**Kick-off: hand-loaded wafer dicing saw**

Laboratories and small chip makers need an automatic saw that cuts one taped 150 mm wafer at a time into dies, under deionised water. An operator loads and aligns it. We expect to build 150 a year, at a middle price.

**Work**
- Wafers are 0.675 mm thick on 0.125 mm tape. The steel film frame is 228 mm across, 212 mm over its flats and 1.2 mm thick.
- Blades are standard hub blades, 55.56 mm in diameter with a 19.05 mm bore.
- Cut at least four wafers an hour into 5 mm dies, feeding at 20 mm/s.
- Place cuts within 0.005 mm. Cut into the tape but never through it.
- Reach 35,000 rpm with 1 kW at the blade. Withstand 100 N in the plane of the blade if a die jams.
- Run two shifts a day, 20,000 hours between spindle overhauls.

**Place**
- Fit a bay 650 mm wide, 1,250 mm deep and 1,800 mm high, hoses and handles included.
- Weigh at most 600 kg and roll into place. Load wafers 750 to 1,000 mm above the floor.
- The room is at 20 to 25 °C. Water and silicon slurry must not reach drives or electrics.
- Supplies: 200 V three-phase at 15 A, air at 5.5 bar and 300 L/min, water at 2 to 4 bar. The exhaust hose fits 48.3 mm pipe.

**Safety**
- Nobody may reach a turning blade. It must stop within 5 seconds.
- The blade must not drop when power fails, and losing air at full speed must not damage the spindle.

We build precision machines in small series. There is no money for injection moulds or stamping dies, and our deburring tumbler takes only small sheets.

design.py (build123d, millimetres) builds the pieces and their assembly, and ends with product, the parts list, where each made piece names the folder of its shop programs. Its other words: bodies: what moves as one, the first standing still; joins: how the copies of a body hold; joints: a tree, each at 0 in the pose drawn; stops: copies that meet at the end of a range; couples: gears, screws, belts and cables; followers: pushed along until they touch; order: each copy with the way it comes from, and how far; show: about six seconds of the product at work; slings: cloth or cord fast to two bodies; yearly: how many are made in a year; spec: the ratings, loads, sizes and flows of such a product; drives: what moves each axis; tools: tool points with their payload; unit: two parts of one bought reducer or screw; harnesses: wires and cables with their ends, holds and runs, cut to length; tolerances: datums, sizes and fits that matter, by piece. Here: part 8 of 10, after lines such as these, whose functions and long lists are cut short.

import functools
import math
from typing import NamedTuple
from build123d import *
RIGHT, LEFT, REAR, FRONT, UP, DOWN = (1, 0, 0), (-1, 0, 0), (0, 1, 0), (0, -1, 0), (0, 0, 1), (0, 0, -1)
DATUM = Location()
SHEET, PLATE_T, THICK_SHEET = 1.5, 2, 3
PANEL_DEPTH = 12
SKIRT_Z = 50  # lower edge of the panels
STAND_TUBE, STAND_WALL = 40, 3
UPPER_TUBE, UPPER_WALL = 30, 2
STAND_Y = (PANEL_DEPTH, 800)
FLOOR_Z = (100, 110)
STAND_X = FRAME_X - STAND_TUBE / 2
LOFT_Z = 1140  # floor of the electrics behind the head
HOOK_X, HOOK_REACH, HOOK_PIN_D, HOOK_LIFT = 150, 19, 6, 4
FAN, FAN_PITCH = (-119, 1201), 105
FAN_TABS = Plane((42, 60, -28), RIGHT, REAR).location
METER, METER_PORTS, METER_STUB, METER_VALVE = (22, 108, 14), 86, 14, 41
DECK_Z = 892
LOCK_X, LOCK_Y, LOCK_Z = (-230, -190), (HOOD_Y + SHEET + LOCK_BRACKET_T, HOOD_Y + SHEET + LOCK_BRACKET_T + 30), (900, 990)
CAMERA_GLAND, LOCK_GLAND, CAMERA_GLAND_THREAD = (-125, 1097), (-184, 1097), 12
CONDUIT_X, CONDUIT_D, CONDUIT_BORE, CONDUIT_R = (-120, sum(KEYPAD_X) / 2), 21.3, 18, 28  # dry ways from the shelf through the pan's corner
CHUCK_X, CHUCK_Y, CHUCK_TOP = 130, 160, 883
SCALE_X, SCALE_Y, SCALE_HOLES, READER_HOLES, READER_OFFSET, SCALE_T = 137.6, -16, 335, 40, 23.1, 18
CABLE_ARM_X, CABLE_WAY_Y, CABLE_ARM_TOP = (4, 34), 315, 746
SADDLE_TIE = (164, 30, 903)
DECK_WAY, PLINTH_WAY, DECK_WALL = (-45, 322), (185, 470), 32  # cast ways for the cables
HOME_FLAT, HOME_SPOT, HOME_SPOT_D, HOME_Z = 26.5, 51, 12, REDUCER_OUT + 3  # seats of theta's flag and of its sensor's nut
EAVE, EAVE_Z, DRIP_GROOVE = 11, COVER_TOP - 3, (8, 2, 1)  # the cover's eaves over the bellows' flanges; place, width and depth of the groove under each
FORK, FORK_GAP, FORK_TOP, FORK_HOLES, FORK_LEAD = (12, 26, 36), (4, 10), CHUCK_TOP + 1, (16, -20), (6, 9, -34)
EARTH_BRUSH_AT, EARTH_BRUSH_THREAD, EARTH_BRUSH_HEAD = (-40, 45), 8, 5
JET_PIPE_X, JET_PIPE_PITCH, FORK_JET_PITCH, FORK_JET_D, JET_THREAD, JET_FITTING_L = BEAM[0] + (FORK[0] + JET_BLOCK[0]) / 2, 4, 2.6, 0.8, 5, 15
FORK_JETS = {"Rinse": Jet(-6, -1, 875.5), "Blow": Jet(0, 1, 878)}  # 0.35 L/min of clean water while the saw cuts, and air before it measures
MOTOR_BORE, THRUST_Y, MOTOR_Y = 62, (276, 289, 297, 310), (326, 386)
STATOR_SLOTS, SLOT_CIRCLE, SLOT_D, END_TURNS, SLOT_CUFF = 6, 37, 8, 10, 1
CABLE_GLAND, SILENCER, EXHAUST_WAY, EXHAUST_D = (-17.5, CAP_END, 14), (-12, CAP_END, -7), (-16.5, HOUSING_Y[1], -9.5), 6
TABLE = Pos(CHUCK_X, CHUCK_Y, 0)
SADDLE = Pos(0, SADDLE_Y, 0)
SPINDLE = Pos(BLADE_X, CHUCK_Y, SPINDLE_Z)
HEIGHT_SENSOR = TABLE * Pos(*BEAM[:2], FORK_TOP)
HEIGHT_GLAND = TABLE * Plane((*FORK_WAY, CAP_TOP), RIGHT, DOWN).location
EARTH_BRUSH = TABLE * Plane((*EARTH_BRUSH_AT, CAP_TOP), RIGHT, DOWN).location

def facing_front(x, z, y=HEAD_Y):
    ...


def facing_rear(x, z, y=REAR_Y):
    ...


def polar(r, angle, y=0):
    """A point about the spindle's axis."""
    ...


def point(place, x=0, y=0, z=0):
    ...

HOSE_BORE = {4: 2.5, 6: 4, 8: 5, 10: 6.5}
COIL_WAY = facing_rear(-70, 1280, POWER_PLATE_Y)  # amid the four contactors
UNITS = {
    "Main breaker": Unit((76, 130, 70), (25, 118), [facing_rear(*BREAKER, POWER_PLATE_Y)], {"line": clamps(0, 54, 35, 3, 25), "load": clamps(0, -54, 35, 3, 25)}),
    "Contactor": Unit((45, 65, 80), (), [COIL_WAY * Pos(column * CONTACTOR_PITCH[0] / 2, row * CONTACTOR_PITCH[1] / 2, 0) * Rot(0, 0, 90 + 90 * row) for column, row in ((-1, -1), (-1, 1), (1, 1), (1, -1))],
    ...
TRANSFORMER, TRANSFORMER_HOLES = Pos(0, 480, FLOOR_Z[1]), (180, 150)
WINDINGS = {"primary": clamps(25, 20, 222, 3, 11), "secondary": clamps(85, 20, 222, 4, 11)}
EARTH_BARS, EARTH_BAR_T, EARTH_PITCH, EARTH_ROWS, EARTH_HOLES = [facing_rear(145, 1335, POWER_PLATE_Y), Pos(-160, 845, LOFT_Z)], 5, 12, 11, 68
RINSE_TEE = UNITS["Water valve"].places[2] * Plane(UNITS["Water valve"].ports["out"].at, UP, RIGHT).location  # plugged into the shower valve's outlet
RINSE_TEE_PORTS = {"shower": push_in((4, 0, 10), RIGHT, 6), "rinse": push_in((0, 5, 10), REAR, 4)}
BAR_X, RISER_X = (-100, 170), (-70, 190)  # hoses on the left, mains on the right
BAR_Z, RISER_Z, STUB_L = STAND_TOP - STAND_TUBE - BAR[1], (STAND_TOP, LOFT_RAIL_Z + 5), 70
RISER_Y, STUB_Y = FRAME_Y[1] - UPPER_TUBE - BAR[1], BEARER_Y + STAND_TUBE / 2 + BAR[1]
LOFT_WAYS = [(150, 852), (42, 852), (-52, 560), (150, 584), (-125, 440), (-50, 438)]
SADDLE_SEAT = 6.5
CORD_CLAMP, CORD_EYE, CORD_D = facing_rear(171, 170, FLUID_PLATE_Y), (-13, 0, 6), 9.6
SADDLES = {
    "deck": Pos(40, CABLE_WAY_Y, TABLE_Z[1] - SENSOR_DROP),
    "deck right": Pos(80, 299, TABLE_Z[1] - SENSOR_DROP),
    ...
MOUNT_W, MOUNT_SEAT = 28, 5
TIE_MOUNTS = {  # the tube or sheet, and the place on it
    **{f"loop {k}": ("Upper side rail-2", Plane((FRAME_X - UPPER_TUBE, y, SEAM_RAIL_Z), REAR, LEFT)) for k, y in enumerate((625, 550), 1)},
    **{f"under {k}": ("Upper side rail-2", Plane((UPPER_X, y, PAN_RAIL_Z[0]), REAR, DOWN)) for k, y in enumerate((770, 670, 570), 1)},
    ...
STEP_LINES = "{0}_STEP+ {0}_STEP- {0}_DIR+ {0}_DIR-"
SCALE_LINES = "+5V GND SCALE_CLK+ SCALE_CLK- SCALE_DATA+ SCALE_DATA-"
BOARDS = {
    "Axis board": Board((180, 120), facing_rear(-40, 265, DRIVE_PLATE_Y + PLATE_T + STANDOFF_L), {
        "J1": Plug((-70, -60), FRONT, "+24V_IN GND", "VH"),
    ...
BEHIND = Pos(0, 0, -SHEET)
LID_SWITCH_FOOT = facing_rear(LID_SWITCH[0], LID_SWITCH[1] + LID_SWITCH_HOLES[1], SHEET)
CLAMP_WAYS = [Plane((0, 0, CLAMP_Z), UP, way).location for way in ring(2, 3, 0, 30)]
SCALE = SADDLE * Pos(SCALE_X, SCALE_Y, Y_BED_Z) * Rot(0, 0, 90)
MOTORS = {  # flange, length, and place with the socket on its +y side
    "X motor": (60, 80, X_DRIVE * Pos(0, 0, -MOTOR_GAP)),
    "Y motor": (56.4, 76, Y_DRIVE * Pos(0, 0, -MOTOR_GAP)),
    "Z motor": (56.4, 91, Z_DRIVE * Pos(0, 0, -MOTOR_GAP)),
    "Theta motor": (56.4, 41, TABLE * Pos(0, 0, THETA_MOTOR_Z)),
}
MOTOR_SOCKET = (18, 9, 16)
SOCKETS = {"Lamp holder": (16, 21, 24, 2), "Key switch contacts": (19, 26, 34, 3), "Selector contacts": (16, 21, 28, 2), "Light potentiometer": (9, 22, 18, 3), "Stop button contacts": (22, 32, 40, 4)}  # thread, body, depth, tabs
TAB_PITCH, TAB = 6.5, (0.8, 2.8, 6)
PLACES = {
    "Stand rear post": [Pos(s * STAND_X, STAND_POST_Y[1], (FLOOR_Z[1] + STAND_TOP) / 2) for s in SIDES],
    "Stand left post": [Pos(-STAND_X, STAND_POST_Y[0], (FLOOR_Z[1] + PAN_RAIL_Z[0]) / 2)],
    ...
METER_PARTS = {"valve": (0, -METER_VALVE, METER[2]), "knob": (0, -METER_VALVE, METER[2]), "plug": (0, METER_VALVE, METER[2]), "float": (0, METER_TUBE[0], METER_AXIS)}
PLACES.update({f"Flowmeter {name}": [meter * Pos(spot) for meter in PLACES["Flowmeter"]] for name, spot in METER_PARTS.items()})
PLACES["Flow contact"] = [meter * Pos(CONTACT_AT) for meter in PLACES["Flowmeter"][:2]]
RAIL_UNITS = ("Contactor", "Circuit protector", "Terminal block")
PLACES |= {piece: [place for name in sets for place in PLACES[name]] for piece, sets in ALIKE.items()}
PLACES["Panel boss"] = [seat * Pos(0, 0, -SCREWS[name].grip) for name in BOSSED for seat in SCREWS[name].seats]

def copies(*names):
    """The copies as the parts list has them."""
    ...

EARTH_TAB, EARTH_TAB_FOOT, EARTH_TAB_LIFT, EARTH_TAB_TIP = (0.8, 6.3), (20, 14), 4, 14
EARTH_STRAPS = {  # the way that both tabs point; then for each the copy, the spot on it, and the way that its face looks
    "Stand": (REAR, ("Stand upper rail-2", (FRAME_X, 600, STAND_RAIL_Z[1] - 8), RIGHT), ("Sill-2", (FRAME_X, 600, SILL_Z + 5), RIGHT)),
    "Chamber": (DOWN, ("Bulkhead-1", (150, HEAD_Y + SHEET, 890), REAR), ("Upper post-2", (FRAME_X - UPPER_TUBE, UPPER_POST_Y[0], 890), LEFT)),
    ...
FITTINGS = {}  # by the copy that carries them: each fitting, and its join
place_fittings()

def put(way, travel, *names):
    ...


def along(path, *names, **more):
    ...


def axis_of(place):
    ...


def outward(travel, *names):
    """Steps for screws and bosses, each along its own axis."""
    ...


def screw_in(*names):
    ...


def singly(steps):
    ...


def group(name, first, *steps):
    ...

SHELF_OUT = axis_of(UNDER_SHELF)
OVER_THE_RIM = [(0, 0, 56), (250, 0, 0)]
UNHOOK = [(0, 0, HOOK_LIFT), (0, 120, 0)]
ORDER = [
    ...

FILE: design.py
    # Spindle and microscope
    group("stator", "Spindle stator", {"put": copies("Spindle winding"), "in_place": "wound"}),
    group("jacket", "Motor jacket", put(FRONT, 100, "@stator"), put(REAR, 90, "Bore O-ring-5,6")),
    *(group(f"bush {k}", f"Air bush-{k}", put(REAR, 80, f"Bush O-ring-{2 * k - 1},{2 * k}")) for k in (1, 2)),
    *(group(f"thrust {k}", f"Thrust ring-{k}", put(REAR, 20, f"Bore O-ring-{2 * k - 1},{2 * k}")) for k in (1, 2)),
    group("end cap", "Spindle end cap", put(FRONT, 30, "Tail bush"), put(FRONT, 10, "Port O-ring")),
    group("rotor", "Spindle shaft", *singly([put(REAR, 120, "Rotor magnet", "Rotor sleeve")])),  # balanced as one before it goes in
    group("spindle", "Spindle housing", *outward(8, "Gallery plug"), put(FRONT, 80, "@bush 1"), put(REAR, 200, "@bush 2"), put(REAR, 130, "@thrust 1"), put(REAR, 410, "@rotor"), put(REAR, 150, "Thrust spacer"),
          put(REAR, 150, "@thrust 2"), *outward(140, "Thrust screw"), put(REAR, 130, "@jacket"), put(UP, 12, "Jacket set screw"), put(REAR, 45, "@end cap"), put(REAR, 55, "End cap dowel"), *screw_in("End cap screw"),
          put(REAR, 10, "Spindle fitting"), put(REAR, 10, "Silencer"), put(REAR, 10, "Spindle gland"), *outward(35, "Brush holder"),
          put(UP, 40, "Carbon brush-1", "Brush spring-1"), put(DOWN, 40, "Carbon brush-2", "Brush spring-2"), *outward(20, "Brush cap"), put(DOWN, 10, "Locating pin")),
    put(FRONT, 600, "@spindle"), along([(0, 0, 35), (-200, 0, 0)], "Holder clamp screw"), put(FRONT, 500, "Microscope arm"), along([(0, 0, 20), (250, 0, 0)], "Arm screw-2,3"),
    group("shutter", "Splash shutter", put(FRONT, 10, "Shutter wiper"), put(FRONT, 10, "Wiper plate"), *screw_in("Wiper screw")),
    along([(0, -200, 0), (-20, 0, 0), (0, 0, 300)], "@shutter"), *(along([(0, -20, 0), (-3, 0, 0), (0, -180, 0), (-17, 0, 0)], copy) for copy in copies("Shutter guide", "Shutter guide screw")),
    # Table cover, bellows and chuck
    group("table cover", "Table cover", put(FRONT, 10, "Table skirt-1"), put(REAR, 10, "Table skirt-2"), *screw_in("Table skirt screw"), put(DOWN, 10, "Height gland", "Jet fitting"), put(DOWN, 25, "Earth brush")),
    put(UP, 45, "Left bellows", "Right bellows"), along([(0, 0, 26), (20, 0, 0), (0, 0, 150)], "@table cover"), *screw_in("Table cover screw"),
    along([(0, 0, 30), (100, 0, 0), (0, 0, 330)], "Bellows strip-1"), along([(-EAVE, 0, 0), (0, 0, 30), (110, 0, 0), (0, 0, 330)], "Bellows strip-2"),
    along([(EAVE, 0, 0), (0, 0, 80)], "Bellows strip-3"), along([(-EAVE, 0, 0), (0, 0, 80)], "Bellows strip-4"),
    *singly(outward(25, "Bellows screw-1..5,11..20")), *outward(170, "Bellows screw-6..10"),
    group("jets", "Jet block", put(DOWN, 10, "Jet pipe")),
    group("height sensor", "Height bracket", put(RIGHT, 10, "Height sensor"), put(RIGHT, 10, "@jets"), *screw_in("Height sensor screw")), along([(0, 0, 10), (100, 0, 0), (0, 0, 100)], "@height sensor"), *screw_in("Height bracket screw"),
    put(UP, 10, "Shaft O-ring-1"), along(OVER_THE_RIM, "Chuck base"), *screw_in("Chuck base screw"), put(UP, 10, "Shaft O-ring-2"),
    group("frame holder", "Frame holder", put(UP, 10, "Frame pin", "Frame magnet")), along(OVER_THE_RIM, "@frame holder"), *screw_in("Frame holder screw"),
    group("chuck", "Chuck body", put(UP, 10, "Porous plate")), along(OVER_THE_RIM, "@chuck"), *outward(66, "Chuck set screw-1,3"),
    along([[64 * v for v in axis_of(CLAMP_WAYS[1])], (-15, -20, 0), (-110, 0, 0), (0, 0, 300)], "Chuck set screw-2"),
    group("guard", "Blade guard", put(DOWN, 15, "Shower nozzle"), put(REAR, 10, "Water elbow")), put(FRONT, 60, "@guard"), *screw_in("Guard screw"),
    # The mount's flange is clocked along X and set within 0.002 by the squaring screws, with the upright's four screws eased and then tightened again.
    put(FRONT, 40, "Blade mount"), put(FRONT, 10, "Mount lock washer"), *screw_in("Mount screw"), put(FRONT, 30, "Blade"), put(FRONT, 20, "Blade nut"), put(FRONT, 20, "Guard cover"), *screw_in("Guard cover screw"),
    group("nozzles", "Nozzle block", put(DOWN, 15, "Front nozzle", "Rear nozzle"), put(RIGHT, 10, "Nozzle plug"), put(REAR, 5, "Nozzle O-ring")), put(LEFT, 80, "@nozzles"), *screw_in("Nozzle block screw"),
    put(UP, 10, "Lamp lead bush"),
    group("microscope", "Microscope body", put(DOWN, 25, "Objective"), put(DOWN, 35, "Lens hood"), put(UP, 30, "Beam splitter"), put(UP, 15, "Camera swivel"), *outward(10, "Swivel set screw"),
          put(UP, 10, "Camera"), put(REAR, 35, "Spot lamp"), put(FRONT, 10, "Air elbow-2")),
    put(FRONT, 60, "@microscope"), *screw_in("Arm screw-1"),
    # Covers
    group("cover", "Splash cover", put(DOWN, 10, "Cover hinge fork-1,2", "Cover hinge eye-1,2"), put(REAR, 10, "Cover hinge fork-3,4", "Cover hinge eye-3,4"), *screw_in("Cover hinge screw-9..16"),
          put(FRONT, 10, "Splash door"), *screw_in("Cover hinge screw-5..8"), put(FRONT, 10, "Door handle"), *screw_in("Door handle screw"), put(REAR, 10, "Lock keeper"), *screw_in("Keeper screw")),
    along([(0, 4, 0), (30, 0, 0), (0, 0, 260)], "Cover seal"), along([(0, 10, 0), (60, 0, 0), (0, -100, 0)], "Guard lock", "Guard lock bolt"), along([(0, 40, 0), (80, 0, 0), (0, -120, 0)], "Guard lock screw"),
    put(FRONT, 340, "@cover"), *(along([(0, 0, -8), (0, -280, 0), (0, 0, -212), (450, 0, 0)], copy) for copy in copies("Cover hinge screw-1..4")), put(UP, 10, "Keypad", "Keypad keys"), put(SHELF_OUT, 10, "Hose hanger"),
    put(RIGHT, 10, "Splash curtain"), along([(0, 0, 8), (200, 0, 0)], "Arch guard"), *screw_in("Curtain screw"),
    group("service plate", "Service plate", put(FRONT, 10, "Lid catch"), *screw_in("Lid catch screw")), put(FRONT, 30, "@service plate"), *screw_in("Service plate screw"),
    group("front leaf", "Lid front leaf", put(FRONT, 10, "Lid handle"), *screw_in("Lid handle screw"), put(REAR, 10, "Lid hinge fork-3,4", "Lid actuator"), put(FRONT, 10, "Lid nut plate"), *screw_in("Nut plate screw", "Actuator screw")),
    group("lid", "Lid rear leaf", put(REAR, 10, "Lid strike", "Lid hinge eye-1,2", "Lid hinge fork-1,2", "Lid hinge pin-1,2"), put(FRONT, 10, "Lid hinge eye-3,4"), *screw_in("Lid hinge screw-5..12"),
          put(FRONT, 20, "@front leaf"), put(LEFT, 50, "Lid hinge pin-3"), put(RIGHT, 50, "Lid hinge pin-4")),
    put(FRONT, 40, "@lid"), *screw_in("Lid hinge screw-1..4"),
    # Head
    put(UP, 330, "Spindle inverter", "Brake resistor"), *screw_in("Inverter screw"), put(UP, 10, "Standoff-5..12"), put(UP, 320, "Panel board", "Processor board"), *screw_in("Board screw-5..12"),
    group("power", "Power plate", put(REAR, 10, "Wire grommet-1,2"), put(REAR, 30, "Main breaker", "Mounting rail", "Short mounting rail", "Earth bar-1", "Tie saddle-13,14"),
          *screw_in("Power unit screw", "Mounting rail screw", "Earth bar screw-1,2", "Tie saddle screw-13,14"), put(REAR, 30, *RAIL_UNITS)),
    along([(0, 0, 10), (0, -10, 0), (0, 0, 330)], "@power"), put(FRONT, 10, "Plate strap"), *screw_in("Strap screw"),
    put(REAR, 50, "Breaker shaft"), put(REAR, 90, "Breaker drive", "Breaker handle"), *screw_in("Breaker drive screw"),
    group("meter box", "Meter box", put(LEFT, 10, "Meter box left side"), put(RIGHT, 10, "Meter box right side"), put(DOWN, 25, "Hose collar"), put(RIGHT, 10, "Wire grommet-5"), along([(0, 0, 30), (0, -50, 0)], "Leak sensor")),
    along([(0, 0, 10), (0, -100, 0)], "@meter box"), *screw_in("Meter box screw"),
    group("screen", "Screen stand", *outward(15, "Panel boss-23,24"), put(FRONT, 20, "Screen"), *screw_in("Screen screw")), along([(0, 0, 4), (0, -100, 0)], "@screen"), *screw_in("Loft screw"),
    group("head", "Head panel", put(REAR, 20, "Meter bracket", "Card bay"), put(REAR, 20, "Window tape"), put(REAR, 20, "Screen window", "Card drive"), *screw_in("Card drive screw"),
          put(FRONT, 20, "Card flap"), put(UP, 55, "Flap ring"), put(RIGHT, 120, "Flap pin"), put(REAR, 10, "Flap clip"), put(FRONT, 40, "Flowmeter-1,2", *(f"Flowmeter {name}-1,2" for name in METER_PARTS)), *screw_in("Flowmeter screw-1..4"), put(REAR, 10, "Flow contact"),
          put(FRONT, 40, "Blanking plug", "Vacuum switch", "Power lamp", "Selector", "Selector knob", "Light knob bush", "Light knob", "Stop button guard"), put(FRONT, 20, "Key switch", "Key", "Stop button body-1", "Stop button head-1"),
          put(REAR, 20, "Lamp holder-1", "Key switch contacts", "Selector contacts", "Light potentiometer", "Stop button contacts-1")),
    put(FRONT, 100, "@head"), put(FRONT, 10, "Access cover"), *screw_in("Head screw"),
    # Panels
    group("lower rear", "Lower rear panel", put(FRONT, 20, "Panel hook-3,4")), along(UNHOOK, "@lower rear"),
    group("upper rear", "Upper rear panel", put(FRONT, 20, "Panel hook-5,6"), put(FRONT, 20, "Fan"), put(REAR, 20, "Fan guard", "Breaker plate"), *screw_in("Fan screw", "Breaker plate screw"),
          put(REAR, 20, "Mains lamp", "Stop button body-2", "Stop button head-2"), put(FRONT, 20, "Lamp holder-2", "Stop button contacts-2")),
    along(UNHOOK, "@upper rear"), along([(0, 0, -6.8), (0, 30, 0)], "Panel latch-2,3"),
    put(UP, 50, "Top cover"), *screw_in("Top cover screw"),
    put(UP, 20, "Tower foot", "Tower ring", "Tower green lens", "Tower amber lens", "Tower red lens", "Tower cap"), *screw_in("Tower screw"),
    put(LEFT, 30, "Lower left panel", "Upper left panel"), put(RIGHT, 30, "Lower right panel", "Upper right panel"), *screw_in("Lower side screw", "Upper side screw"),
    group("front", "Front panel", put(REAR, 20, "Panel hook-1,2", "Lock tab"), put(FRONT, 20, "Pocket"), *screw_in("Pocket screw")),
    along([(0, 0, HOOK_LIFT), (0, -15, 0), (0, 0, -25), (0, -150, 0)], "@front", turn={"at": [0, PANEL_DEPTH, FLOOR_Z[1] + STAND_TUBE], "axis": RIGHT, "angle": 1.2}),
    along([(0, 0, -6.8), (0, -30, 0)], "Panel latch-1"), *screw_in("Lock screw"), along([(0, 0, 20), (60, 0, 0), (0, 0, 190)], "Air gun"), {"put": copies("Coiled hose"), "in_place": "threaded"},
]

BODIES = {
    "frame": [],
    "table": copies("X table", "X carriage", "X carriage screw", "X ball nut", "Nut bracket-1", "Ball nut screw-1..4", "Nut bracket screw-1..4", "Theta post", "Theta post screw", "Theta motor",
                    "Theta motor screw", "Reducer housing", "Reducer screw", "Theta cap", "Theta cap screw", "Gallery O-ring", "Cap O-ring", "Table cover", "Table cover screw", "Table skirt", "Table skirt screw", "Bellows strip-2,3", "Bellows screw-6..15",
                    "Sensor flag-1", "Flag screw-1,2", "Cable arm", "Cable arm screw", "Theta sensor", "Theta sensor nut", "Air elbow-1", "Tie saddle-17", "Tie saddle screw-17",
                    "Height bracket", "Height bracket screw", "Height sensor", "Height sensor screw", "Height gland", "Earth brush", "Jet block", "Jet pipe", "Jet fitting", "Theta spacer"),
    "x screw": copies("X ball screw", "Fixed support inner-1", "Bearing lock nut-1", "Free support inner-1", "Circlip-1", "X coupling", "X motor shaft"),
    "chuck": copies("Reducer output", "Theta shaft", "Theta shaft screw", "Theta flag screw", "Shaft O-ring", "Chuck base", "Chuck base screw", "Frame holder", "Frame holder screw", "Frame pin", "Frame magnet", "Chuck body", "Chuck set screw", "Porous plate"),
    "theta rotor": copies("Theta motor shaft", "Input hub", "Hub set screw", "Input hub screw", "Reducer input"),
    "saddle": copies("Y saddle", "Y carriage", "Y carriage screw", "Y ball nut", "Nut bracket-2", "Ball nut screw-5..8", "Nut bracket screw-5..8", "Upright", "Upright dowel", "Upright screw", "Z rail", "Z rail screw",
                     "Saddle dowel", "Squaring block", "Squaring block screw", "Squaring screw",
                     "Stop buffer-5,6", "Buffer screw-5,6", "Z support", "Z support screw", "Z motor spacer", "Z motor", "Z motor screw",
                     "Sensor flag-2", "Flag screw-3,4", "Slot sensor-7..9", "Sensor screw-13..18", "Scale reader", "Reader screw", "Reader bracket", "Reader bracket screw", "Saddle arm", "Saddle arm screw"),
    "y screw": copies("Y ball screw", "Fixed support inner-2", "Bearing lock nut-2", "Free support inner-2", "Circlip-2", "Y coupling", "Y motor shaft"),
    "z slide": copies("Z plate", "Z carriage", "Z carriage screw", "Z ball nut", "Z nut bracket", "Z nut screw", "Z bracket screw", "Spindle holder", "Holder dowel", "Holder screw", "Holder clamp screw",
                      "Sensor flag-3", "Flag screw-5,6", "Spindle housing", "Gallery plug", "Locating pin", "Air bush", "Tail bush", "Bush O-ring", "Thrust spacer", "Thrust ring", "Thrust screw", "Bore O-ring", "Motor jacket", "Jacket set screw",
                      "Spindle stator", "Spindle winding", "Spindle end cap", "End cap dowel", "End cap screw", "Port O-ring", "Spindle fitting", "Spindle gland", "Silencer", "Brush holder", "Brush cap", "Brush spring", "Carbon brush",
                      "Blade guard", "Guard screw", "Guard cover", "Guard cover screw", "Nozzle block", "Nozzle block screw", "Nozzle O-ring", "Front nozzle", "Rear nozzle", "Nozzle plug", "Shower nozzle", "Water elbow",
                      "Microscope arm", "Lamp lead bush", "Arm screw", "Microscope body", "Objective", "Lens hood", "Beam splitter", "Spot lamp", "Air elbow-2", "Camera swivel", "Swivel set screw", "Camera"),
    "z screw": copies("Z ball screw", "Z support inner", "Z lock nut", "Z coupling", "Z motor shaft"),
    "spindle": copies("Spindle shaft", "Rotor magnet", "Rotor sleeve", "Blade mount", "Mount lock washer", "Mount screw", "Blade", "Blade nut"),
    "shutter": copies("Splash shutter", "Shutter wiper", "Wiper plate", "Wiper screw"),
    "cover": copies("Splash cover", *FITTINGS["Splash cover-1"], "Cover hinge eye", "Cover hinge screw-9..16"),
    "door": copies("Splash door", *FITTINGS["Splash door-1"], "Cover hinge fork-3,4", "Cover hinge screw-5..8", "Door handle", "Door handle screw", "Lock keeper", "Keeper screw"),
    "bolt": copies("Guard lock bolt"),
    "lid bolt": copies("Lid switch bolt"),
    "lid": copies("Lid rear leaf", "Lid strike", *FITTINGS["Lid rear leaf-1"], "Lid hinge eye", "Lid hinge screw-5..12"),
    "lid front": copies("Lid front leaf", *FITTINGS["Lid front leaf-1"], "Lid actuator", "Actuator screw", "Lid hinge fork-3,4", "Lid hinge pin-3,4", "Lid nut plate", "Nut plate screw", "Lid handle", "Lid handle screw"),
    "flap": copies("Card flap"),
    "breaker handle": copies("Breaker handle", "Breaker shaft"),
    "front stop": copies("Stop button head-1"),
    "rear stop": copies("Stop button head-2"),
    "key": copies("Key"),
    "selector": copies("Selector knob"),
    **{f"light knob {k}": [copy] for k, copy in enumerate(copies("Light knob"), 1)},
    **{f"needle {k}": [copy] for k, copy in enumerate(copies("Flowmeter knob"), 1)},
    **{f"{part} {k}": copies(f"Castor {part}-{k}") for k in range(1, 5) for part in ("fork", "wheel")},
}


# ---- Wiring and hoses
MAINS_COLOURS = "brown black grey blue".split()
SIGNAL_COLOURS = "brown white green yellow grey pink blue red black violet grey-pink red-blue white-green brown-green".split()
SENSOR_LEAD, VALVE_LEAD, SWITCH_LEAD = ("3x0.09 robot cable", 3), ("2x0.25 cable", 4.2), ("2x0.14 cable", 3.3)
STEPPER_CABLE, PULSE_CABLE = ("4x0.5 screened robot cable", 6.2), ("4x0.14 screened twisted pair cable", 4.4)
POWER_WIRE, BRANCH_WIRE, SUPPLY_WIRE, CONTROL_WIRE = "2.5 mm2 black 600 V", "1.5 mm2 black 600 V", "1 mm2 blue", "AWG22 blue"
CORD_END_Z = SKIRT_Z + 10  # the supply lines go on under the rear panel


def heading(place, way):
    return [round(v, 6) for v in (place * Pos(way)).position - place.position]


def place_of(copy):
    piece, _, number = copy.rpartition("-")
    return PLACES[piece][int(number) - 1]


def end(copy, by, at, out, nets="", place=None, row=RIGHT, **more):
    """An end on a bought unit, in the unit's own coordinates; nets are those of its pins in turn."""
    place = place or place_of(copy)
    return {"on": copy, "by": by, "at": point(place, *at), "out": heading(place, out), **({"row": heading(place, row)} if nets else {}), "nets": nets, **more}


def at_port(copy, port, nets, place=None):
    more = {"pitch": port.size} if port.by == "ferrule" else {"keyed": "coding pins"} if port.poles > 1 else {}
    return end(copy, port.by, port.at, port.out, nets, place, UP if port.by == "lead" else port.row, **more)


def unit(copy, port, nets=""):
    return at_port(copy, UNITS[copy.rpartition("-")[0]].ports[port], nets)


def plug(board, ref, **more):
    return {"board": f"{board} board-1", "ref": ref, "keyed": "marker sleeves", "nets": BOARDS[f"{board} board"].plugs[ref].nets, **more}


def motor(name, by, nets, out=REAR, shift=0):
    (square, length, place), (width, height, depth) = MOTORS[name], MOTOR_SOCKET
    return end(f"{name}-1", by, (out[0] * width / 2, (square + height + out[1] * height) / 2, 4 + depth / 2 + shift - length), out, nets, place, RIGHT if out == REAR else REAR)


def phases(axis):
    return " ".join(f"{axis}_{phase}" for phase in ("A+", "A-", "B+", "B-"))


def slot_sensors(axis):
    first = 3 * "XYZ".index(axis) + 1
    return {f"{axis} {role}": end(f"Slot sensor-{first + k}", "lead", (0, 6.5, 10), REAR, f"+24V_SENS {axis}_{role.upper()} GND") for k, role in enumerate(("near", "home", "far"))}


def sensor_leads(axis):
    return [cable(SENSOR_LEAD, f"{axis} {role}", f"{axis} sensors", 0.02) for role in ("near", "home", "far")]


def contacts(copy, nets, by="spade 2.8", **more):
    return end(copy, by, (0, 0, -SOCKETS[copy.rpartition("-")[0]][2] - TAB[2] / 2), DOWN, nets, pitch=TAB_PITCH, **more)


def earth(number, side, count, first=0):
    return end(f"Earth bar-{number}", "ring M4", ((first + (count - 4) / 2) * EARTH_PITCH, side * EARTH_ROWS / 2, EARTH_BAR_T), (0, side, 0), "PE " * count, pitch=EARTH_PITCH)


def meter(number, side, **more):
    return end(f"Flowmeter-{number}", "fitting", (0, side * METER_PORTS / 2, -METER_STUB), DOWN, **more)


def outside(x, y, nets=""):
    return {"by": "open", "at": [x, y, CORD_END_Z], "out": UP, "nets": nets}


def strip(at, along, nets, body="frame"):
    return {"by": "strip", "at": at, "along": along, "nets": nets, "body": body}


def breakout(at, along):
    return {"at": at, "along": along}


def tie(copy, face, normal, along, d):
    """A tie round a bundle d across, which lies on a face of the copy."""
    return {"tie": copy, "at": [round(v + n * d / 2, 1) for v, n in zip(face, normal)], "along": along}


def on_saddle(name, d):
    place = SADDLES[name]
    return tie(f"Tie saddle-{list(SADDLES).index(name) + 1}", point(place, z=SADDLE_SEAT), heading(place, UP), heading(place, RIGHT), d)


def on_mount(name, d):
    place = TIE_MOUNTS[name][1].location
    return tie(f"Tie mount-{list(TIE_MOUNTS).index(name) + 1}", point(place, z=MOUNT_SEAT), heading(place, UP), heading(place, RIGHT), d)


def under_bar(number, y, d, aside=0):
    return tie(f"Cable bar-{number}", (BAR_X[number - 1] + aside, y, BAR_Z), DOWN, REAR, d)


def on_riser(number, z, d):
    return tie(f"Cable riser-{number}", (RISER_X[number - 1], RISER_Y, z), FRONT, UP, d)


def on_tube(copy, side, along, at, d):
    middle, width = point(place_of(copy)), STAND_TUBE if copy.startswith("Stand") else UPPER_TUBE
    return tie(copy, [at if runs else v + s * width / 2 for v, s, runs in zip(middle, side, along)], side, along, d)


class Conductor(NamedTuple):
    """A cable or hose d across, or single wires; it carries the nets named, or all that its two ends share."""
    kind: str
    d: float
    start: str
    stop: str
    amps: float = 0
    nets: str = ""


def cable(kind, *ends):
    return Conductor(*kind, *ends)


def wires(kind, *ends):
    return Conductor(kind, 0, *ends)


def covered(cover, run):
    return {"via": run, "cover": cover}


def hose(d, start, stop):
    return Conductor(f"PU hose {d}x{HOSE_BORE[d]}", d, start, stop)


def harness(name, ends, holds, runs, lines, after="Head screw-5"):
    """Each core takes the first free pin of its net, or shares the last one."""
    taken, singles, cables = set(), [], []

    def pin(at, net):
        pins = [str(k) for k, known in enumerate(ends[at]["nets"].split(), 1) if known == net]
        number = next((k for k in pins if (at, k) not in taken), pins[-1])
        taken.add((at, number))
        return number

    for line in lines:
        nets = line.nets.split() or [net for net in ends[line.start]["nets"].split() if net in ends[line.stop]["nets"].split()]
        colours = MAINS_COLOURS if "600 V" in line.kind else SIGNAL_COLOURS
        cores = [[net, pin(line.start, net), pin(line.stop, net), *(("green-yellow", 0) if net == "PE" else (colours[k], line.amps))] for k, net in enumerate(nets)]
        if line.d:
            cables.append({"kind": line.kind, "d": line.d, "from": line.start, "to": line.stop, **({"cores": cores} if cores else {})})
        else:
            singles += [[net, f"{line.start}.{a}", f"{line.stop}.{b}", line.kind.replace("black", colour) if net == "PE" else line.kind, amps] for net, a, b, colour, amps in cores]
    ends = {key: {word: copies(value)[0] if word == "after" else value for word, value in entry.items() if word != "nets"} for key, entry in ends.items()}
    return {"name": name, "after": copies(after)[0], "ends": ends, "holds": holds, "runs": runs, "wires": singles, "cables": cables}


def jumper(name, start, stop, run, line):
    return harness(name, {run[0]: start, run[-1]: stop}, {}, [run], [line])


def short_hose(name, d, start, stop, run):
    return jumper(name, start, stop, run, hose(d, run[0], run[-1]))


def earth_tab(number):
    return end(f"Earth tab-{number}", "spade 6.3", (EARTH_TAB_TIP - 4, 0, EARTH_TAB_LIFT - EARTH_TAB[0] / 2), RIGHT, "PE", row=REAR)


def earth_strap(name, number):
    """Long enough to be pulled off its tab while the panel is held ajar."""
    ends = {side: earth_tab(2 * number - k) for k, side in enumerate(("frame", "piece"))}
    return harness(f"{name} earth", ends, {}, [["frame", 150, "piece"]], [wires(POWER_WIRE, "frame", "piece")], "Loft screw-4")


# Supplies
#   200 V three-phase, 9 A: cord, terminal block, 15 A breaker, isolating transformer, terminal block (Mains, Switchgear).
#     Ahead of the contactors, through protector 2 (5 A): fan and supply 1. Behind all four, through protector 1 (5 A): servo drive and supply 2.
#     Behind all four as well: spindle inverter, 6 A. Earth runs from the two earth bars to transformer, inverter, drives, supplies and fan,
#     and through the second bar's seat into the upper frame; stand, chamber and each panel have a strap of their own.
#   24 V, 3.4 A from supply 1: axis board; on its fuses the coils (2 A), the sensors (0.5 A) and the head's two boards (2.5 A).
#   24 V, 6 A from supply 2: the three stepper drivers (Stepper supply).
#   12, 5 and 3.3 V from the processor board: screen, camera, its lamp and the card drive.
# Motors
#   Spindle, 200 V 5 A to 667 Hz: inverter (Spindle), set over RS-485 by the panel board and enabled by the guard lock's contact (Inverter control).
#     It brakes the rotor's 1.8 kJ into the resistor in 2.5 s, and lives on that energy if its supply is cut (Brake resistor).
#   X servo, 1.6 A, and its encoder: servo drive (Bed). Theta, 2 A: driver 1 (Table). Y and Z, 2.8 A: drivers 2 and 3 (Saddle).
#   All four take their pulses from the axis board's J3 to J6. Driver 3 lifts the Z brake, 0.25 A, on J12's command and from its own supply, so a stop button drops it (Saddle).
# Valves and sensors, on the axis board
#   Three water valves, 0.25 A, three air valves, 0.08 A, pressure switch and flow switch: J13 (Valves). Keypad: J14.
#   Limits and homes of X and Y: J7, J8 (Bed). Theta's home and the blade's height sensor: J10, J15 (Table). Limits and home of Z, and the Y scale: J9, J11 (Saddle).
# Stops and controls, on the panel board
#   Both stop buttons lie in series with the coils of K1 and K2, one channel each: J4 (Head controls), J5 (Rear stop), J6 (Contactor coils).
#   The guard lock feeds K3's coil and the lid's switch K4's, each while its bolt is home; both are released only when the inverter reports standstill, the axes have stopped and all four contactors have dropped: J9 (Guards).
#   When air or cooling water fails, Z lifts, the spindle is braked and then K4 drops.
#   The head's two flowmeters and the leak sensor behind them: J12 (Water watch). If either flow falls under 0.5 L/min with its valve open, Z lifts and the feed stops.
#   A wet tray shuts all three water valves.
#   Key, selector, knobs and lamp: J3. Touch brushes: J8 (Spindle), back by the chuck's earth brush (Table). Tower: J10. Vacuum switch: J11.
POWER_HARNESSES = [
    harness("Mains", {
        "cord": outside(*point(CORD_CLAMP, *CORD_EYE)[:2], "L1 L2 L3 PE"),
        "supply": unit("Terminal block-1", "supply in", "L1 L2 L3 PE"),
        "breaker": unit("Main breaker-1", "load", "P1 P2 P3"),
        "primary": at_port("Transformer-1", WINDINGS["primary"], "P1 P2 P3", TRANSFORMER),
        "secondary": at_port("Transformer-1", WINDINGS["secondary"], "T1 T2 T3 PE", TRANSFORMER),
        "terminals": unit("Terminal block-1", "secondary in", "T1 T2 T3 PE"),
        "drives": unit("Circuit protector-1", "load", "D1 D2"),
        "control": unit("Circuit protector-2", "load", "C1 C2"),
        "earth": earth(2, 1, 2),
        "fan": end("Fan-1", "spade 2.8", (0, 0, TAB[2] / 2), UP, "C1 C2 PE", facing_rear(*FAN) * BEHIND * FAN_TABS, pitch=TAB_PITCH),
        "feed top": strip((-85, 870, 1152), LEFT, "D1 D2 C1 C2 PE"),
        "feed foot": strip((165, 270, 450), FRONT, "D1 D2 C1 C2 PE"),
        "supply 1": unit("Power supply-1", "in", "C1 C2 PE"),
        "supply 2": unit("Power supply-2", "in", "D1 D2 PE"),
        "servo": unit("Servo drive-1", "supply", "D1 D2 PE"),
    }, {
        "clamp": {"by": "Cord clamp-1", "at": point(CORD_CLAMP, *CORD_EYE), "along": UP},
        **{f"post {k}": tie("Stand rear post-2", (STAND_X - 12, STAND_Y[1], z), REAR, UP, 10) for k, z in enumerate((290, 400), 1)},
        **{f"riser {k}": on_riser(2, z, 22) for k, z in enumerate((590, 720, 850, 970), 1)},
        **{f"bar {k}": under_bar(2, y, d) for k, (y, d) in enumerate(((740, 19), (660, 19), (510, 9), (360, 9)), 1)},
        **{f"bearer {k}": on_tube("Stand cross rail-5", FRONT, RIGHT, x, 6) for k, x in enumerate((30, -70), 1)},
        "right way": breakout((*LOFT_WAYS[0], LOFT_Z), UP), "left way": breakout((*LOFT_WAYS[1], LOFT_Z - 10), UP), "floor": on_saddle("loft rear", 9),
        "protectors": breakout((-150, 868, 1190), UP), "supplies": breakout((135, 230, 435), LEFT),
    }, [
        ["cord", 110, "clamp", 128, "post 1", 110, "post 2", 204, (200, 830, 485), "riser 1", 130, "riser 2", 130, "riser 3", 120, "riser 4", 177, "right way", 107, "supply"],
        ["right way", 109, "terminals"],
        ["riser 4", 231, (115, 860, 1055), "left way", 69, "breaker"],
        ["left way", 112, (7, 860, 1166), "floor", 40, "feed top", 83, "protectors", 84, "drives"],
        ["protectors", 89, "control"],
        ["protectors", 60, (-165, 875, 1160), "earth"],
        ["protectors", 126, (-155, 870, 1275), (-160, 885, 1288), "fan"],
        ["riser 1", 240, (180, 855, 480), (170, 810, 451), "bar 1", 80, "bar 2", 151, "bar 3", 150, "bar 4", 91, "feed foot", 58, "supplies", 130, "bearer 1", 100, "bearer 2", 211, (-135, 250, 470), "servo"],
        ["bar 2", 262, (100, 585, 400), "primary"],
        ["bar 2", 250, (150, 575, 432), "secondary"],
        ["feed foot", 130, "supply 2"],
        ["supplies", 108, "supply 1"],
    ], [
        cable(("4x2.5 cable 600 V", CORD_D), "cord", "supply", 9), cable(("3x2.5 cable 600 V", 8.6), "breaker", "primary", 9), cable(("4x2.5 cable 600 V", 9.6), "secondary", "terminals", 9),
        cable(("5x1.5 cable 600 V", 8.8), "feed top", "feed foot", 3), *(wires(BRANCH_WIRE, "feed top", stop, 3) for stop in ("drives", "control", "earth")),
        wires(BRANCH_WIRE, "feed foot", "supply 2", 3), wires(BRANCH_WIRE, "feed foot", "supply 1", 0.6, "C1 C2"), wires(BRANCH_WIRE, "supply 2", "supply 1"),
        wires(BRANCH_WIRE, "supply 2", "servo", 2, "D1 D2"), wires(BRANCH_WIRE, "supply 1", "servo"), *(wires("0.75 mm2 black 600 V", "fan", stop, 0.1) for stop in ("control", "earth")),
    ]),
    harness("Switchgear", {
        "supply": unit("Terminal block-1", "supply out", "L1 L2 L3 PE"),
        "secondary": unit("Terminal block-1", "secondary out", "T1 T2 T3 PE"),
        "breaker": unit("Main breaker-1", "line", "L1 L2 L3"),
        **{f"K{k}": unit(f"Contactor-{k}", "outer", f"{net}1 {net}2 {net}3") for k, net in enumerate("TSSI", 1)},
        "drives": unit("Circuit protector-1", "line", "I1 I2"),
        "control": unit("Circuit protector-2", "line", "T2 T3"),
        "inverter": unit("Spindle inverter-1", "supply", "I1 I2 I3 PE"),
        "earth": earth(1, -1, 3),
        "floor earth": earth(2, -1, 2, 2),
    }, {
        "gather": breakout((105, 822, 1305), LEFT), "top": on_saddle("over breaker", 12), "turn": breakout((15, 815, 1368), LEFT), "side": on_saddle("beside breaker", 11),
        "crest": breakout((-70, 840, 1400), LEFT), "last": breakout((-120, 832, 1400), LEFT), "low": breakout((-25, 822, 1165), LEFT), "exit": breakout((-95, 815, 1162), FRONT),
    }, [
        ["supply", 80, (150, 822, 1300), "gather", 86, (80, 820, 1350), "top", 46, "turn", 42, "side", 184, (-5, 820, 1215), "low", 83, (-70, 835, 1160), "exit", 121, (-95, 795, 1162), "inverter"],
        ["secondary", 33, "gather"],
        ["earth", 61, (138, 816, 1303), "gather"],
        ["top", 71, (40, 828, 1350), "breaker"],
        ["low", 42, "K1"],
        ["K4", 43, "exit"],
        ["floor earth", 125, (-146, 818, 1158), (-135, 818, 1182), (-105, 834, 1178), "exit"],
        ["turn", 97, (-40, 835, 1390), "crest", 51, "last", 100, (-165, 832, 1385), "control"],
        ["K2", 42, "crest"],
        ["crest", 42, "K3"],
        ["last", 73, "drives"],
    ], [
        wires(POWER_WIRE, "supply", "breaker", 9), wires(POWER_WIRE, "secondary", "K1", 8.5), wires(POWER_WIRE, "K2", "K3", 8.5), wires(POWER_WIRE, "K4", "inverter", 6),
        wires(POWER_WIRE, "secondary", "control", 0.7), wires(POWER_WIRE, "K4", "drives", 3),
        *(wires(POWER_WIRE, start, stop, 0, "PE") for start, stop in (("supply", "earth"), ("secondary", "earth"), ("earth", "floor earth"), ("floor earth", "inverter"))),
    ]),
    *(jumper(f"Contactor links {k}", unit(f"Contactor-{2 * k - 1}", "inner", f"{net}1 {net}2 {net}3"), unit(f"Contactor-{2 * k}", "inner", f"{net}3 {net}2 {net}1"),
             ["first", 35, "second"], wires(POWER_WIRE, "first", "second", 8.5)) for k, net in enumerate("MN", 1)),
    harness("Stepper supply", {
        "supply": unit("Power supply-2", "out", "+24V_MOTOR 0V_MOTOR"),
        **{axis: unit(f"Stepper driver-{k}", "supply", "+24V_MOTOR 0V_MOTOR") for k, axis in enumerate("TYZ", 1)},
    }, {}, [
        ["supply", 206, (115, 160, 160), (45, 155, 165), "Z"],
        ["Z", 90, (-17, 160, 190), "Y"],
        ["Y", 90, (-72, 160, 190), "T"],
    ], [wires("1.5 mm2 blue", "supply", "Z", 6), wires(SUPPLY_WIRE, "Z", "Y", 4), wires(SUPPLY_WIRE, "Y", "T", 1.5)], "Board screw-4"),
    *(earth_strap(name, k) for k, name in enumerate(EARTH_STRAPS, 1)),
    jumper("Board supply", unit("Power supply-1", "out", "+24V_IN GND"), plug("Axis", "J1"), ["supply", 137, (56, 245, 165), "board"], wires(SUPPLY_WIRE, "supply", "board", 3.3)),
    jumper("Brake resistor", unit("Brake resistor-1", "leads", "DC+ CHOPPER"), unit("Spindle inverter-1", "brake", "DC+ CHOPPER"), ["resistor", 130, (-72, 530, 1190), "inverter"], wires("0.75 mm2 PTFE black", "resistor", "inverter", 4)),
]

HEIGHT_PLUG = {"by": "JST SM 3", "at": point(HEIGHT_GLAND, z=60), "row": RIGHT, "body": "table", "nets": plug("Axis", "J15")["nets"]}  # in the dry, under the table's cover

AXIS_HARNESSES = [
    harness("Bed", {
        "X motor": motor("X motor", "lead", "X_U X_V X_W PE", RIGHT, 4),
        "encoder": motor("X motor", "lead", "ENC_5V ENC_0V ENC_DATA+ ENC_DATA-", RIGHT, -4),
        "servo": unit("Servo drive-1", "motor", "X_U X_V X_W PE"),
        "feedback": unit("Servo drive-1", "encoder", "ENC_5V ENC_0V ENC_DATA+ ENC_DATA-"),
        **slot_sensors("X"), **slot_sensors("Y"),
        "X sensors": plug("Axis", "J7"), "Y sensors": plug("Axis", "J8"),
    }, {
        "right": on_saddle("deck right", 6), "left": on_saddle("deck left", 10), "bed": on_saddle("Y bed", 6),
        "way": breakout((DECK_WAY[0] - 7, DECK_WAY[1] + 5, 580), DOWN), "stub": tie("Cable stub-1", (DECK_WAY[0] - 6, STUB_Y, 446), REAR, UP, 14),
    }, [
        ["X motor", 226, (-225, 240, 648), (-190, 305, 637), "left", 99, (-80, 320, 632), "way", 134, "stub", 281, (-75, 290, 395), (-145, 165, 415), "servo"],
        ["encoder", 239, (-235, 240, 648), (-195, 312, 637), "left"],
        ["X near", 57, (110, 305, 635), "right", 166, (30, 300, 635), (-15, 315, 630), "way"],
        ["X home", 48, (105, 305, 635), "right"],
        ["X far", 40, (-131, 309, 635), "left"],
        ["Y near", 256, (-160, 610, 710), (-145, 455, 710), "bed", 214, (-120, 360, 705), (-65, 340, 655), "way"],
        ["Y home", 247, (-160, 590, 710), (-155, 515, 710), "bed"],
        ["Y far", 81, (-160, 455, 710), "bed"],
        ["stub", 293, (-85, 260, 400), (-125, 175, 410), "feedback"],
        ["stub", 149, "X sensors"],
        ["stub", 140, "Y sensors"],
    ], [cable(("4x0.5 screened cable 600 V", 6.6), "X motor", "servo", 1.6), cable(PULSE_CABLE, "encoder", "feedback", 0.1), *sensor_leads("X"), *sensor_leads("Y")], "Air elbow-1"),
    harness("Table", {
        "theta motor": motor("Theta motor", "lead", phases("T")),
        "driver": {**unit("Stepper driver-1", "motor", phases("T")), "fitted_in_place": True},
        "theta home": end("Theta sensor-1", "lead", (0, HOME_FLAT + 3.7 + 25, HOME_Z), REAR, "+24V_SENS T_HOME GND", TABLE),
        "theta sensor": plug("Axis", "J10"),
        "height socket": {**HEIGHT_PLUG, "out": DOWN, "mates": "Height sensor.plug"},
        "blade edge": plug("Axis", "J15", fitted_in_place=True),
        "chuck": end("Air elbow-1", "fitting", (18.5, 0, 12), RIGHT),
        "brush": end("Earth brush-1", "spade 2.8", (0, 0, EARTH_BRUSH_HEAD + TAB[2] / 2), UP, "PE", EARTH_BRUSH, after="Table cover screw-4"),
        "earth": earth_tab(len(PLACES["Earth tab"])),
        "ejector": unit("Vacuum ejector-1", "chuck"),
        **{name.lower(): end(f"Jet fitting-{k}", "fitting", (0, 0, JET_FITTING_L), UP, after="Table cover screw-4") for k, name in enumerate(FORK_JETS, 1)},
        "rinse tee": at_port("Rinse tee-1", RINSE_TEE_PORTS["rinse"], "", RINSE_TEE),
        "blow valve": unit("Air valve block-1", "blow"),
    }, {
        "post": {**on_saddle("theta post", 8), "after": copies("Theta cap screw")[0]},
        "arm": tie("Cable arm-1", (CHUCK_X + sum(CABLE_ARM_X) / 2, CABLE_WAY_Y, CABLE_ARM_TOP - PLATE_T), DOWN, RIGHT, 12), "deck": on_saddle("deck", 12),
        "way": breakout((DECK_WAY[0] + 9, DECK_WAY[1] + 5, 580), DOWN), "stub": tie("Cable stub-1", (DECK_WAY[0] + 7, STUB_Y, 442), REAR, UP, 8),
        **{f"bar {k}": under_bar(1, y, 10, aside=12) for k, y in enumerate((480, 620, 760), 1)}, "fluids": on_saddle("fluids upper", 4),
    }, [
        ["theta motor", 156, (128, 215, 700), (105, 280, 720), "arm"],
        covered("spiral", ["arm", 310, (215, 315, 688), "deck"]),
        ["deck", 113, (-13, 320, 630), "way", 138, "stub", 206, (-50, 300, 400), (-85, 220, 395), "driver"],
        ["theta home", 53, (130, 230, 785), "post", 140, (125, 250, 722), (118, 290, 730), "arm"],
        ["chuck", 166, (125, 230, 755), (112, 285, 740), "arm"],
        ["stub", 133, "theta sensor"],
        ["brush", 205, (92, 215, 745), (106, 283, 730), "arm"],
        ["way", 80, "earth"],
        ["height socket", 145, (85, 250, 722), (108, 290, 732), "arm"],
        ["rinse", 70, "post"],
        ["blow", 73, "post"],
        ["bar 3", 150, (-100, 812, 440), (-100, 836, 415), "rinse tee"],
        ["bar 3", 265, (-95, 807, 448), (-60, 856, 425), (10, 845, 405), "blow valve"],
        ["stub", 245, (-110, 300, 400), (-160, 275, 325), "blade edge"],
        ["way", 232, (-55, 355, 510), (-78, 430, 458), "bar 1", 140, "bar 2", 140, "bar 3", 259, (-95, 807, 450), (-45, 835, 405), (-10, 830, 370), "fluids", 105, "ejector"],
    ], [
        cable(("4x0.34 screened robot cable", 5.7), "theta motor", "driver", 2), cable(SENSOR_LEAD, "theta home", "theta sensor", 0.02), cable(SENSOR_LEAD, "height socket", "blade edge", 0.02), hose(4, "chuck", "ejector"),
        hose(4, "rinse tee", "rinse"), hose(4, "blow valve", "blow"), wires("0.5 mm2 flex black", "brush", "earth"),
    ], "Air elbow-1"),
    harness("Height sensor", {
        "sensor": end("Height sensor-1", "lead", FORK_LEAD, RIGHT, HEIGHT_PLUG["nets"], HEIGHT_SENSOR, REAR),
        "plug": {**HEIGHT_PLUG, "out": UP, "mates": "Table.height socket", "fitted_in_place": True},
    }, {"gland": {"by": "Height gland-1", "at": point(HEIGHT_GLAND, z=8), "along": DOWN}}, [
        ["sensor", 83, (64, 234, 848), "gland", 42, "plug"],
    ], [cable(SENSOR_LEAD, "sensor", "plug", 0.02)], "Height bracket screw-2"),
    harness("Saddle", {
        "Y motor": motor("Y motor", "JST VH 4", phases("Y")),
        "Z motor": motor("Z motor", "Micro-Fit 2x3", phases("Z") + " LIFT+ LIFT-"),
        "Y driver": unit("Stepper driver-2", "motor", phases("Y")),
        "Z driver": unit("Stepper driver-3", "motor", phases("Z")),
        "Z brake": unit("Stepper driver-3", "brake", "+24V_COIL BRAKE LIFT+ LIFT-"),
        "reader": end("Scale reader-1", "lead", (-28, -READER_OFFSET, SCALE_T / 2), LEFT, SCALE_LINES, SCALE, UP),
        **slot_sensors("Z"),
        "Z sensors": plug("Axis", "J9"), "scale": plug("Axis", "J11"), "brake": plug("Axis", "J12"), "axis link": plug("Axis", "J2"), "panel link": plug("Panel", "J1"),
    }, {
        "lug": breakout((172, 570, 955), DOWN), "arm": tie("Saddle arm-1", point(SADDLE, *SADDLE_TIE), RIGHT, REAR, 12),
        **{name: on_mount(name, 12 if name.startswith("loop") else 6) for name in list(TIE_MOUNTS)[:9]}, "ceiling": on_saddle("ceiling right", 6),
        "drop": breakout((195, PLINTH_WAY[1], 660), DOWN), "bearer": on_tube("Stand cross rail-5", REAR, RIGHT, 90, 16),
    }, [
        ["Z motor", 227, (85, 507, 1060), (130, 518, 1035), "lug", 84, "arm"],
        covered("spiral", ["arm", 340, (186, 755, 833), "loop 1", 75, "loop 2", 144, "drop", 319, (185, 468, 550), (165, 410, 490), "bearer"]),
        ["bearer", 271, (20, 310, 440), (-30, 225, 410), "Y driver"],
        ["Z near", 48, (168, 582, 978), "lug"],
        ["Z home", 39, (162, 585, 970), "lug"],
        ["Z far", 68, (168, 590, 925), "arm"],
        ["reader", 292, (165, 505, 750), (170, 540, 870), "arm"],
        ["Y motor", 151, (35, 870, 780), "rear", 165, (185, 850, 750), "under 1", 100, "under 2", 100, "under 3", 145, "drop"],
        ["drop", 206, (198, 420, 765), "post 1", 100, "post 2", 100, "post 3", 150, (190, 415, 1110), "ceiling", 305, (160, 535, 1112), (156, 574, 1140), (153, 572, 1195), (138, 607, 1232), "panel link"],
        ["bearer", 250, (45, 325, 465), (10, 260, 425), "Z driver"],
        ["bearer", 221, (0, 300, 395), "Z sensors"],
        ["bearer", 212, (15, 300, 420), "scale"],
        ["bearer", 275, (50, 325, 460), (22, 250, 430), "Z brake"],
        ["Z brake", 215, (0, 195, 415), (2, 258, 408), "brake"],
        ["bearer", 200, (35, 315, 435), "axis link"],
    ], [
        cable(STEPPER_CABLE, "Y motor", "Y driver", 2.8), cable(STEPPER_CABLE, "Z motor", "Z driver", 2.8), cable(("2x0.25 robot cable", 4.2), "Z motor", "Z brake", 0.25),
        cable(SWITCH_LEAD, "brake", "Z brake", 0.01), *sensor_leads("Z"),
        cable(("6x0.14 screened robot cable", 5), "reader", "scale", 0.15), cable(("6x0.34 screened twisted pair cable", 6.5), "axis link", "panel link", 1.7),
    ]),
    harness("Spindle", {
        "winding": end("Spindle winding-1", "lead", polar(SLOT_CIRCLE / 2, 140, MOTOR_Y[1] + END_TURNS), REAR, "U V W PE", SPINDLE, polar(1, 50, 0)),
        "jacket": strip(point(SPINDLE * Pos(CABLE_GLAND), y=-10), FRONT, "U V W PE", "z slide"),
        "inverter": unit("Spindle inverter-1", "motor", "U V W PE"),
        **{f"brush {k}": end(f"Brush cap-{k}", "spade 2.8", (0, 0, 36), UP, f"BRUSH_{net}") for k, net in enumerate("AB", 1)},
        "touch": plug("Panel", "J8"),
    }, {
        "gland": {"by": "Spindle gland-1", "at": point(SPINDLE * Pos(CABLE_GLAND), y=14), "along": REAR},
        "join": breakout(point(SPINDLE * Pos(CABLE_GLAND), y=45), REAR), "ceiling": on_saddle("ceiling cables", 9), "way": breakout((-52, 545, 1175), UP),
    }, [
        ["winding", 37, "jacket", 24, "gland", 31, "join"],
        covered("spiral", ["join", 420, (-45, 790, 1040), "ceiling"]),
        ["ceiling", 125, (-50, 575, 1128), "way", 301, (-40, 535, 1325), (-85, 580, 1355), "inverter"],
        ["brush 1", 82, (-25, 608, 998), "join"],
        ["brush 2", 128, (-35, 608, 892), (-62, 623, 930), "join"],
        ["way", 153, (-20, 590, 1205), "touch"],
    ], [cable(("4x0.75 screened robot cable 600 V", 7.2), "jacket", "inverter", 5), wires("0.75 mm2 PTFE black", "winding", "jacket", 5), *(wires("AWG24 flex white", f"brush {k}", "touch", 0.01) for k in (1, 2))]),
    jumper("X pulses", plug("Axis", "J3"), unit("Servo drive-1", "control", plug("Axis", "J3")["nets"]), ["board", 162, (-115, 250, 168), "drive"], cable(("8x0.14 screened twisted pair cable", 5.4), "board", "drive", 0.02)),
    jumper("Theta pulses", plug("Axis", "J4"), unit("Stepper driver-1", "control", STEP_LINES.format("T")), ["board", 128, (-72, 242, 168), "drive"], cable(PULSE_CABLE, "board", "drive", 0.02)),
    jumper("Y pulses", plug("Axis", "J5"), unit("Stepper driver-2", "control", STEP_LINES.format("Y")), ["board", 120, (-45, 243, 170), "drive"], cable(PULSE_CABLE, "board", "drive", 0.02)),
    jumper("Z pulses", plug("Axis", "J6"), unit("Stepper driver-3", "control", STEP_LINES.format("Z")), ["board", 120, (0, 240, 170), "drive"], cable(PULSE_CABLE, "board", "drive", 0.02)),
]

CONTROL_HARNESSES = [
    harness("Valves", {
        "board": plug("Axis", "J13", fitted_in_place=True),
        **{net.lower(): unit(f"Water valve-{k}", "coil", f"+24V_COIL {net}") for k, net in enumerate(("COOLING", "BLADE_WATER", "SHOWER"), 1)},
        "air": unit("Air valve block-1", "coils", "+24V_COIL SUCK RELEASE PURGE"),
        "pressure": end("Pressure switch-1", "lead", (9, 0, 30), RIGHT, "+24V_SENS AIR_OK", row=UP),
        "flow": unit("Flow switch-1", "contact", "+24V_SENS FLOW_OK"),
    }, {
        "bar 1": under_bar(1, 420, 12), "bar 2": under_bar(1, 570, 12), "bar 3": under_bar(1, 720, 12), "plate": breakout((-100, 830, 446), REAR), "across": breakout((-10, 885, 415), RIGHT),
    }, [
        covered("ties", ["board", 282, (-160, 310, 340), (-110, 380, 440), "bar 1"]),
        ["bar 1", 150, "bar 2", 150, "bar 3", 111, "plate", 122, "across", 184, (110, 882, 410), "cooling"],
        ["plate", 115, "blade_water"],
        ["plate", 130, (-60, 875, 410), "shower"],
        ["plate", 80, (-75, 852, 455), "flow"],
        ["across", 119, "air"],
        ["across", 356, (30, 880, 450), (36, 860, 540), (36, 855, 690), "pressure"],
    ], [
        *(cable(VALVE_LEAD, start, "board", 0.25) for start in ("blade_water", "shower", "cooling")), cable(("4x0.25 cable", 4.8), "air", "board", 0.25),
        *(cable(SWITCH_LEAD, start, "board", 0.01) for start in ("pressure", "flow")),
    ]),
    harness("Keypad", {
        "keypad": end("Keypad-1", "lead", (CONDUIT_X[1], -25, DECK_Z), DOWN, plug("Axis", "J14")["nets"], DATUM),
        "board": plug("Axis", "J14", fitted_in_place=True),
    }, {"bar 1": under_bar(2, 170, 5), "bar 2": under_bar(2, 230, 5)}, [
        ["keypad", 600, (80, -25, 815), (80, 5, 798), (80, 30, 765), (80, 29, 735), (95, 10, 605), (120, 45, 535), (136, 62, 495), (160, 110, 455), "bar 1", 60, "bar 2", 259, (150, 280, 410), (105, 275, 300), "board"],
    ], [cable(("14x0.09 cable", 5.4), "keypad", "board", 0.01)]),
    harness("Head controls", {
        "controls": plug("Panel", "J3"), "stops": plug("Panel", "J4"),
        "key": contacts("Key switch contacts-1", "+24V KEY_ON KEY_START"),
        "selector": contacts("Selector contacts-1", "+24V SELECT"),
        "lamp": contacts("Lamp holder-1", "+24V POWER_LAMP"),
        "light": contacts("Light potentiometer-1", "+3V3 LIGHT GND", "solder"),
        "bright": contacts("Light potentiometer-2", "+3V3 BRIGHT GND", "solder"),
        "stop": contacts("Stop button contacts-1", plug("Panel", "J4")["nets"]),
    }, {"floor": on_saddle("loft right", 8), **{f"post {k}": on_tube("Head post-2", LEFT, UP, z, 6) for k, z in enumerate((1180, 1220, 1300), 1)}}, [
        ["controls", 143, (160, 640, 1190), "floor", 146, (198, 460, 1152), "post 1", 40, "post 2", 80, "post 3", 125, (205, 405, 1370), "lamp"],
        ["stops", 177, (170, 665, 1190), "floor"],
        ["post 1", 53, (202, 412, 1203), "stop"],
        ["post 2", 80, (203, 405, 1245), "bright"],
        ["post 2", 106, (203, 405, 1275), "light"],
        ["post 3", 65, (203, 410, 1328), "selector"],
        ["post 3", 92, (203, 415, 1358), "key"],
    ], [*(wires(CONTROL_WIRE, start, "controls", 0.02) for start in ("key", "selector", "lamp", "light", "bright")), wires(CONTROL_WIRE, "stop", "stops", 0.1)]),
    harness("Rear stop", {
        "board": plug("Panel", "J5"),
        "stop": contacts("Stop button contacts-2", "STOP_A1 STOP_A STOP_B1 STOP_B"),
        "lamp": contacts("Lamp holder-2", "+24V GND"),
    }, {"post": on_tube("Head post-4", LEFT, UP, 1240, 6)}, [
        covered("sleeve", ["board", 198, (160, 735, 1185), (206, 792, 1200), "post"]),
        ["post", 146, (195, 830, 1340), "stop"],
        ["post", 111, (190, 840, 1300), "lamp"],
    ], [wires(CONTROL_WIRE, "stop", "board", 0.1), wires(CONTROL_WIRE, "lamp", "board", 0.02)]),
    harness("Contactor coils", {
        "board": plug("Panel", "J6"),
        **{f"K{k}": unit(f"Contactor-{k}", "coil", nets) for k, nets in enumerate(("STOP_A K1 +24V MIRROR1", "STOP_B K2 MIRROR1 MIRROR2", "COVER K3 MIRROR2 MIRROR3", "LID K4 MIRROR3 DROPPED"), 1)},
    }, {"middle": breakout(point(COIL_WAY, z=6), REAR)}, [
        covered("spiral", ["board", 217, (10, 735, 1230), (-65, 775, 1278), "middle"]),
        ["middle", 40, "K1"],
        ["middle", 40, "K2"],
        ["middle", 40, "K3"],
        ["middle", 40, "K4"],
    ], [*(wires(CONTROL_WIRE, f"K{k}", "board", 0.1) for k in (4, 3, 2, 1)), *(wires(CONTROL_WIRE, f"K{k}", f"K{k + 1}", 0.01) for k in (1, 2, 3))]),
    harness("Guards", {
        "board": plug("Panel", "J9", fitted_in_place=True),
        "cover": end("Guard lock-1", "M8 4", (sum(LOCK_X) / 2, sum(LOCK_Y) / 2, LOCK_Z[1]), UP, "+24V COVER +24V UNLOCK", DATUM, fitted_in_place=True),
        "lid": end("Lid switch-1", "lead", (0, 0, 0), DOWN, "+24V LID +24V UNLOCK", LID_SWITCH_FOOT),
    }, {
        "gland": {"by": copies("Lock gland")[0], "at": point(facing_front(*LOCK_GLAND), z=12), "along": REAR}, "floor": on_saddle("loft left", 4), "ceiling": on_saddle("ceiling right", 4),
        **{name: on_mount(name, 5) for name in ("hood", "pan 1", "pan 2", "post 1", "post 2", "post 3")},
    }, [
        ["cover", 225, (-218, 70, 1100), "hood", 160, "gland", 310, (-170, 395, 1092), (-80, 425, 1100), (-45, 438, 1140), "floor", 172, (10, 590, 1180), "board"],
        ["lid", 380, (125, -30, 848), (90, -28, 812), (83, 5, 798), (83, 30, 765), (83, 30, 735), (150, 55, 728), "pan 1", 150, "pan 2", 245, (197, 345, 758), (198, 410, 770), "post 1", 100, "post 2", 100, "post 3",
         150, (190, 415, 1110), "ceiling", 269, (150, 560, 1125), (142, 584, 1140), (95, 605, 1190), "board"],
    ], [cable(("4x0.25 cable", 4.8), "cover", "board", 0.13), cable(("4x0.14 cable", 3.8), "lid", "board", 0.13)]),
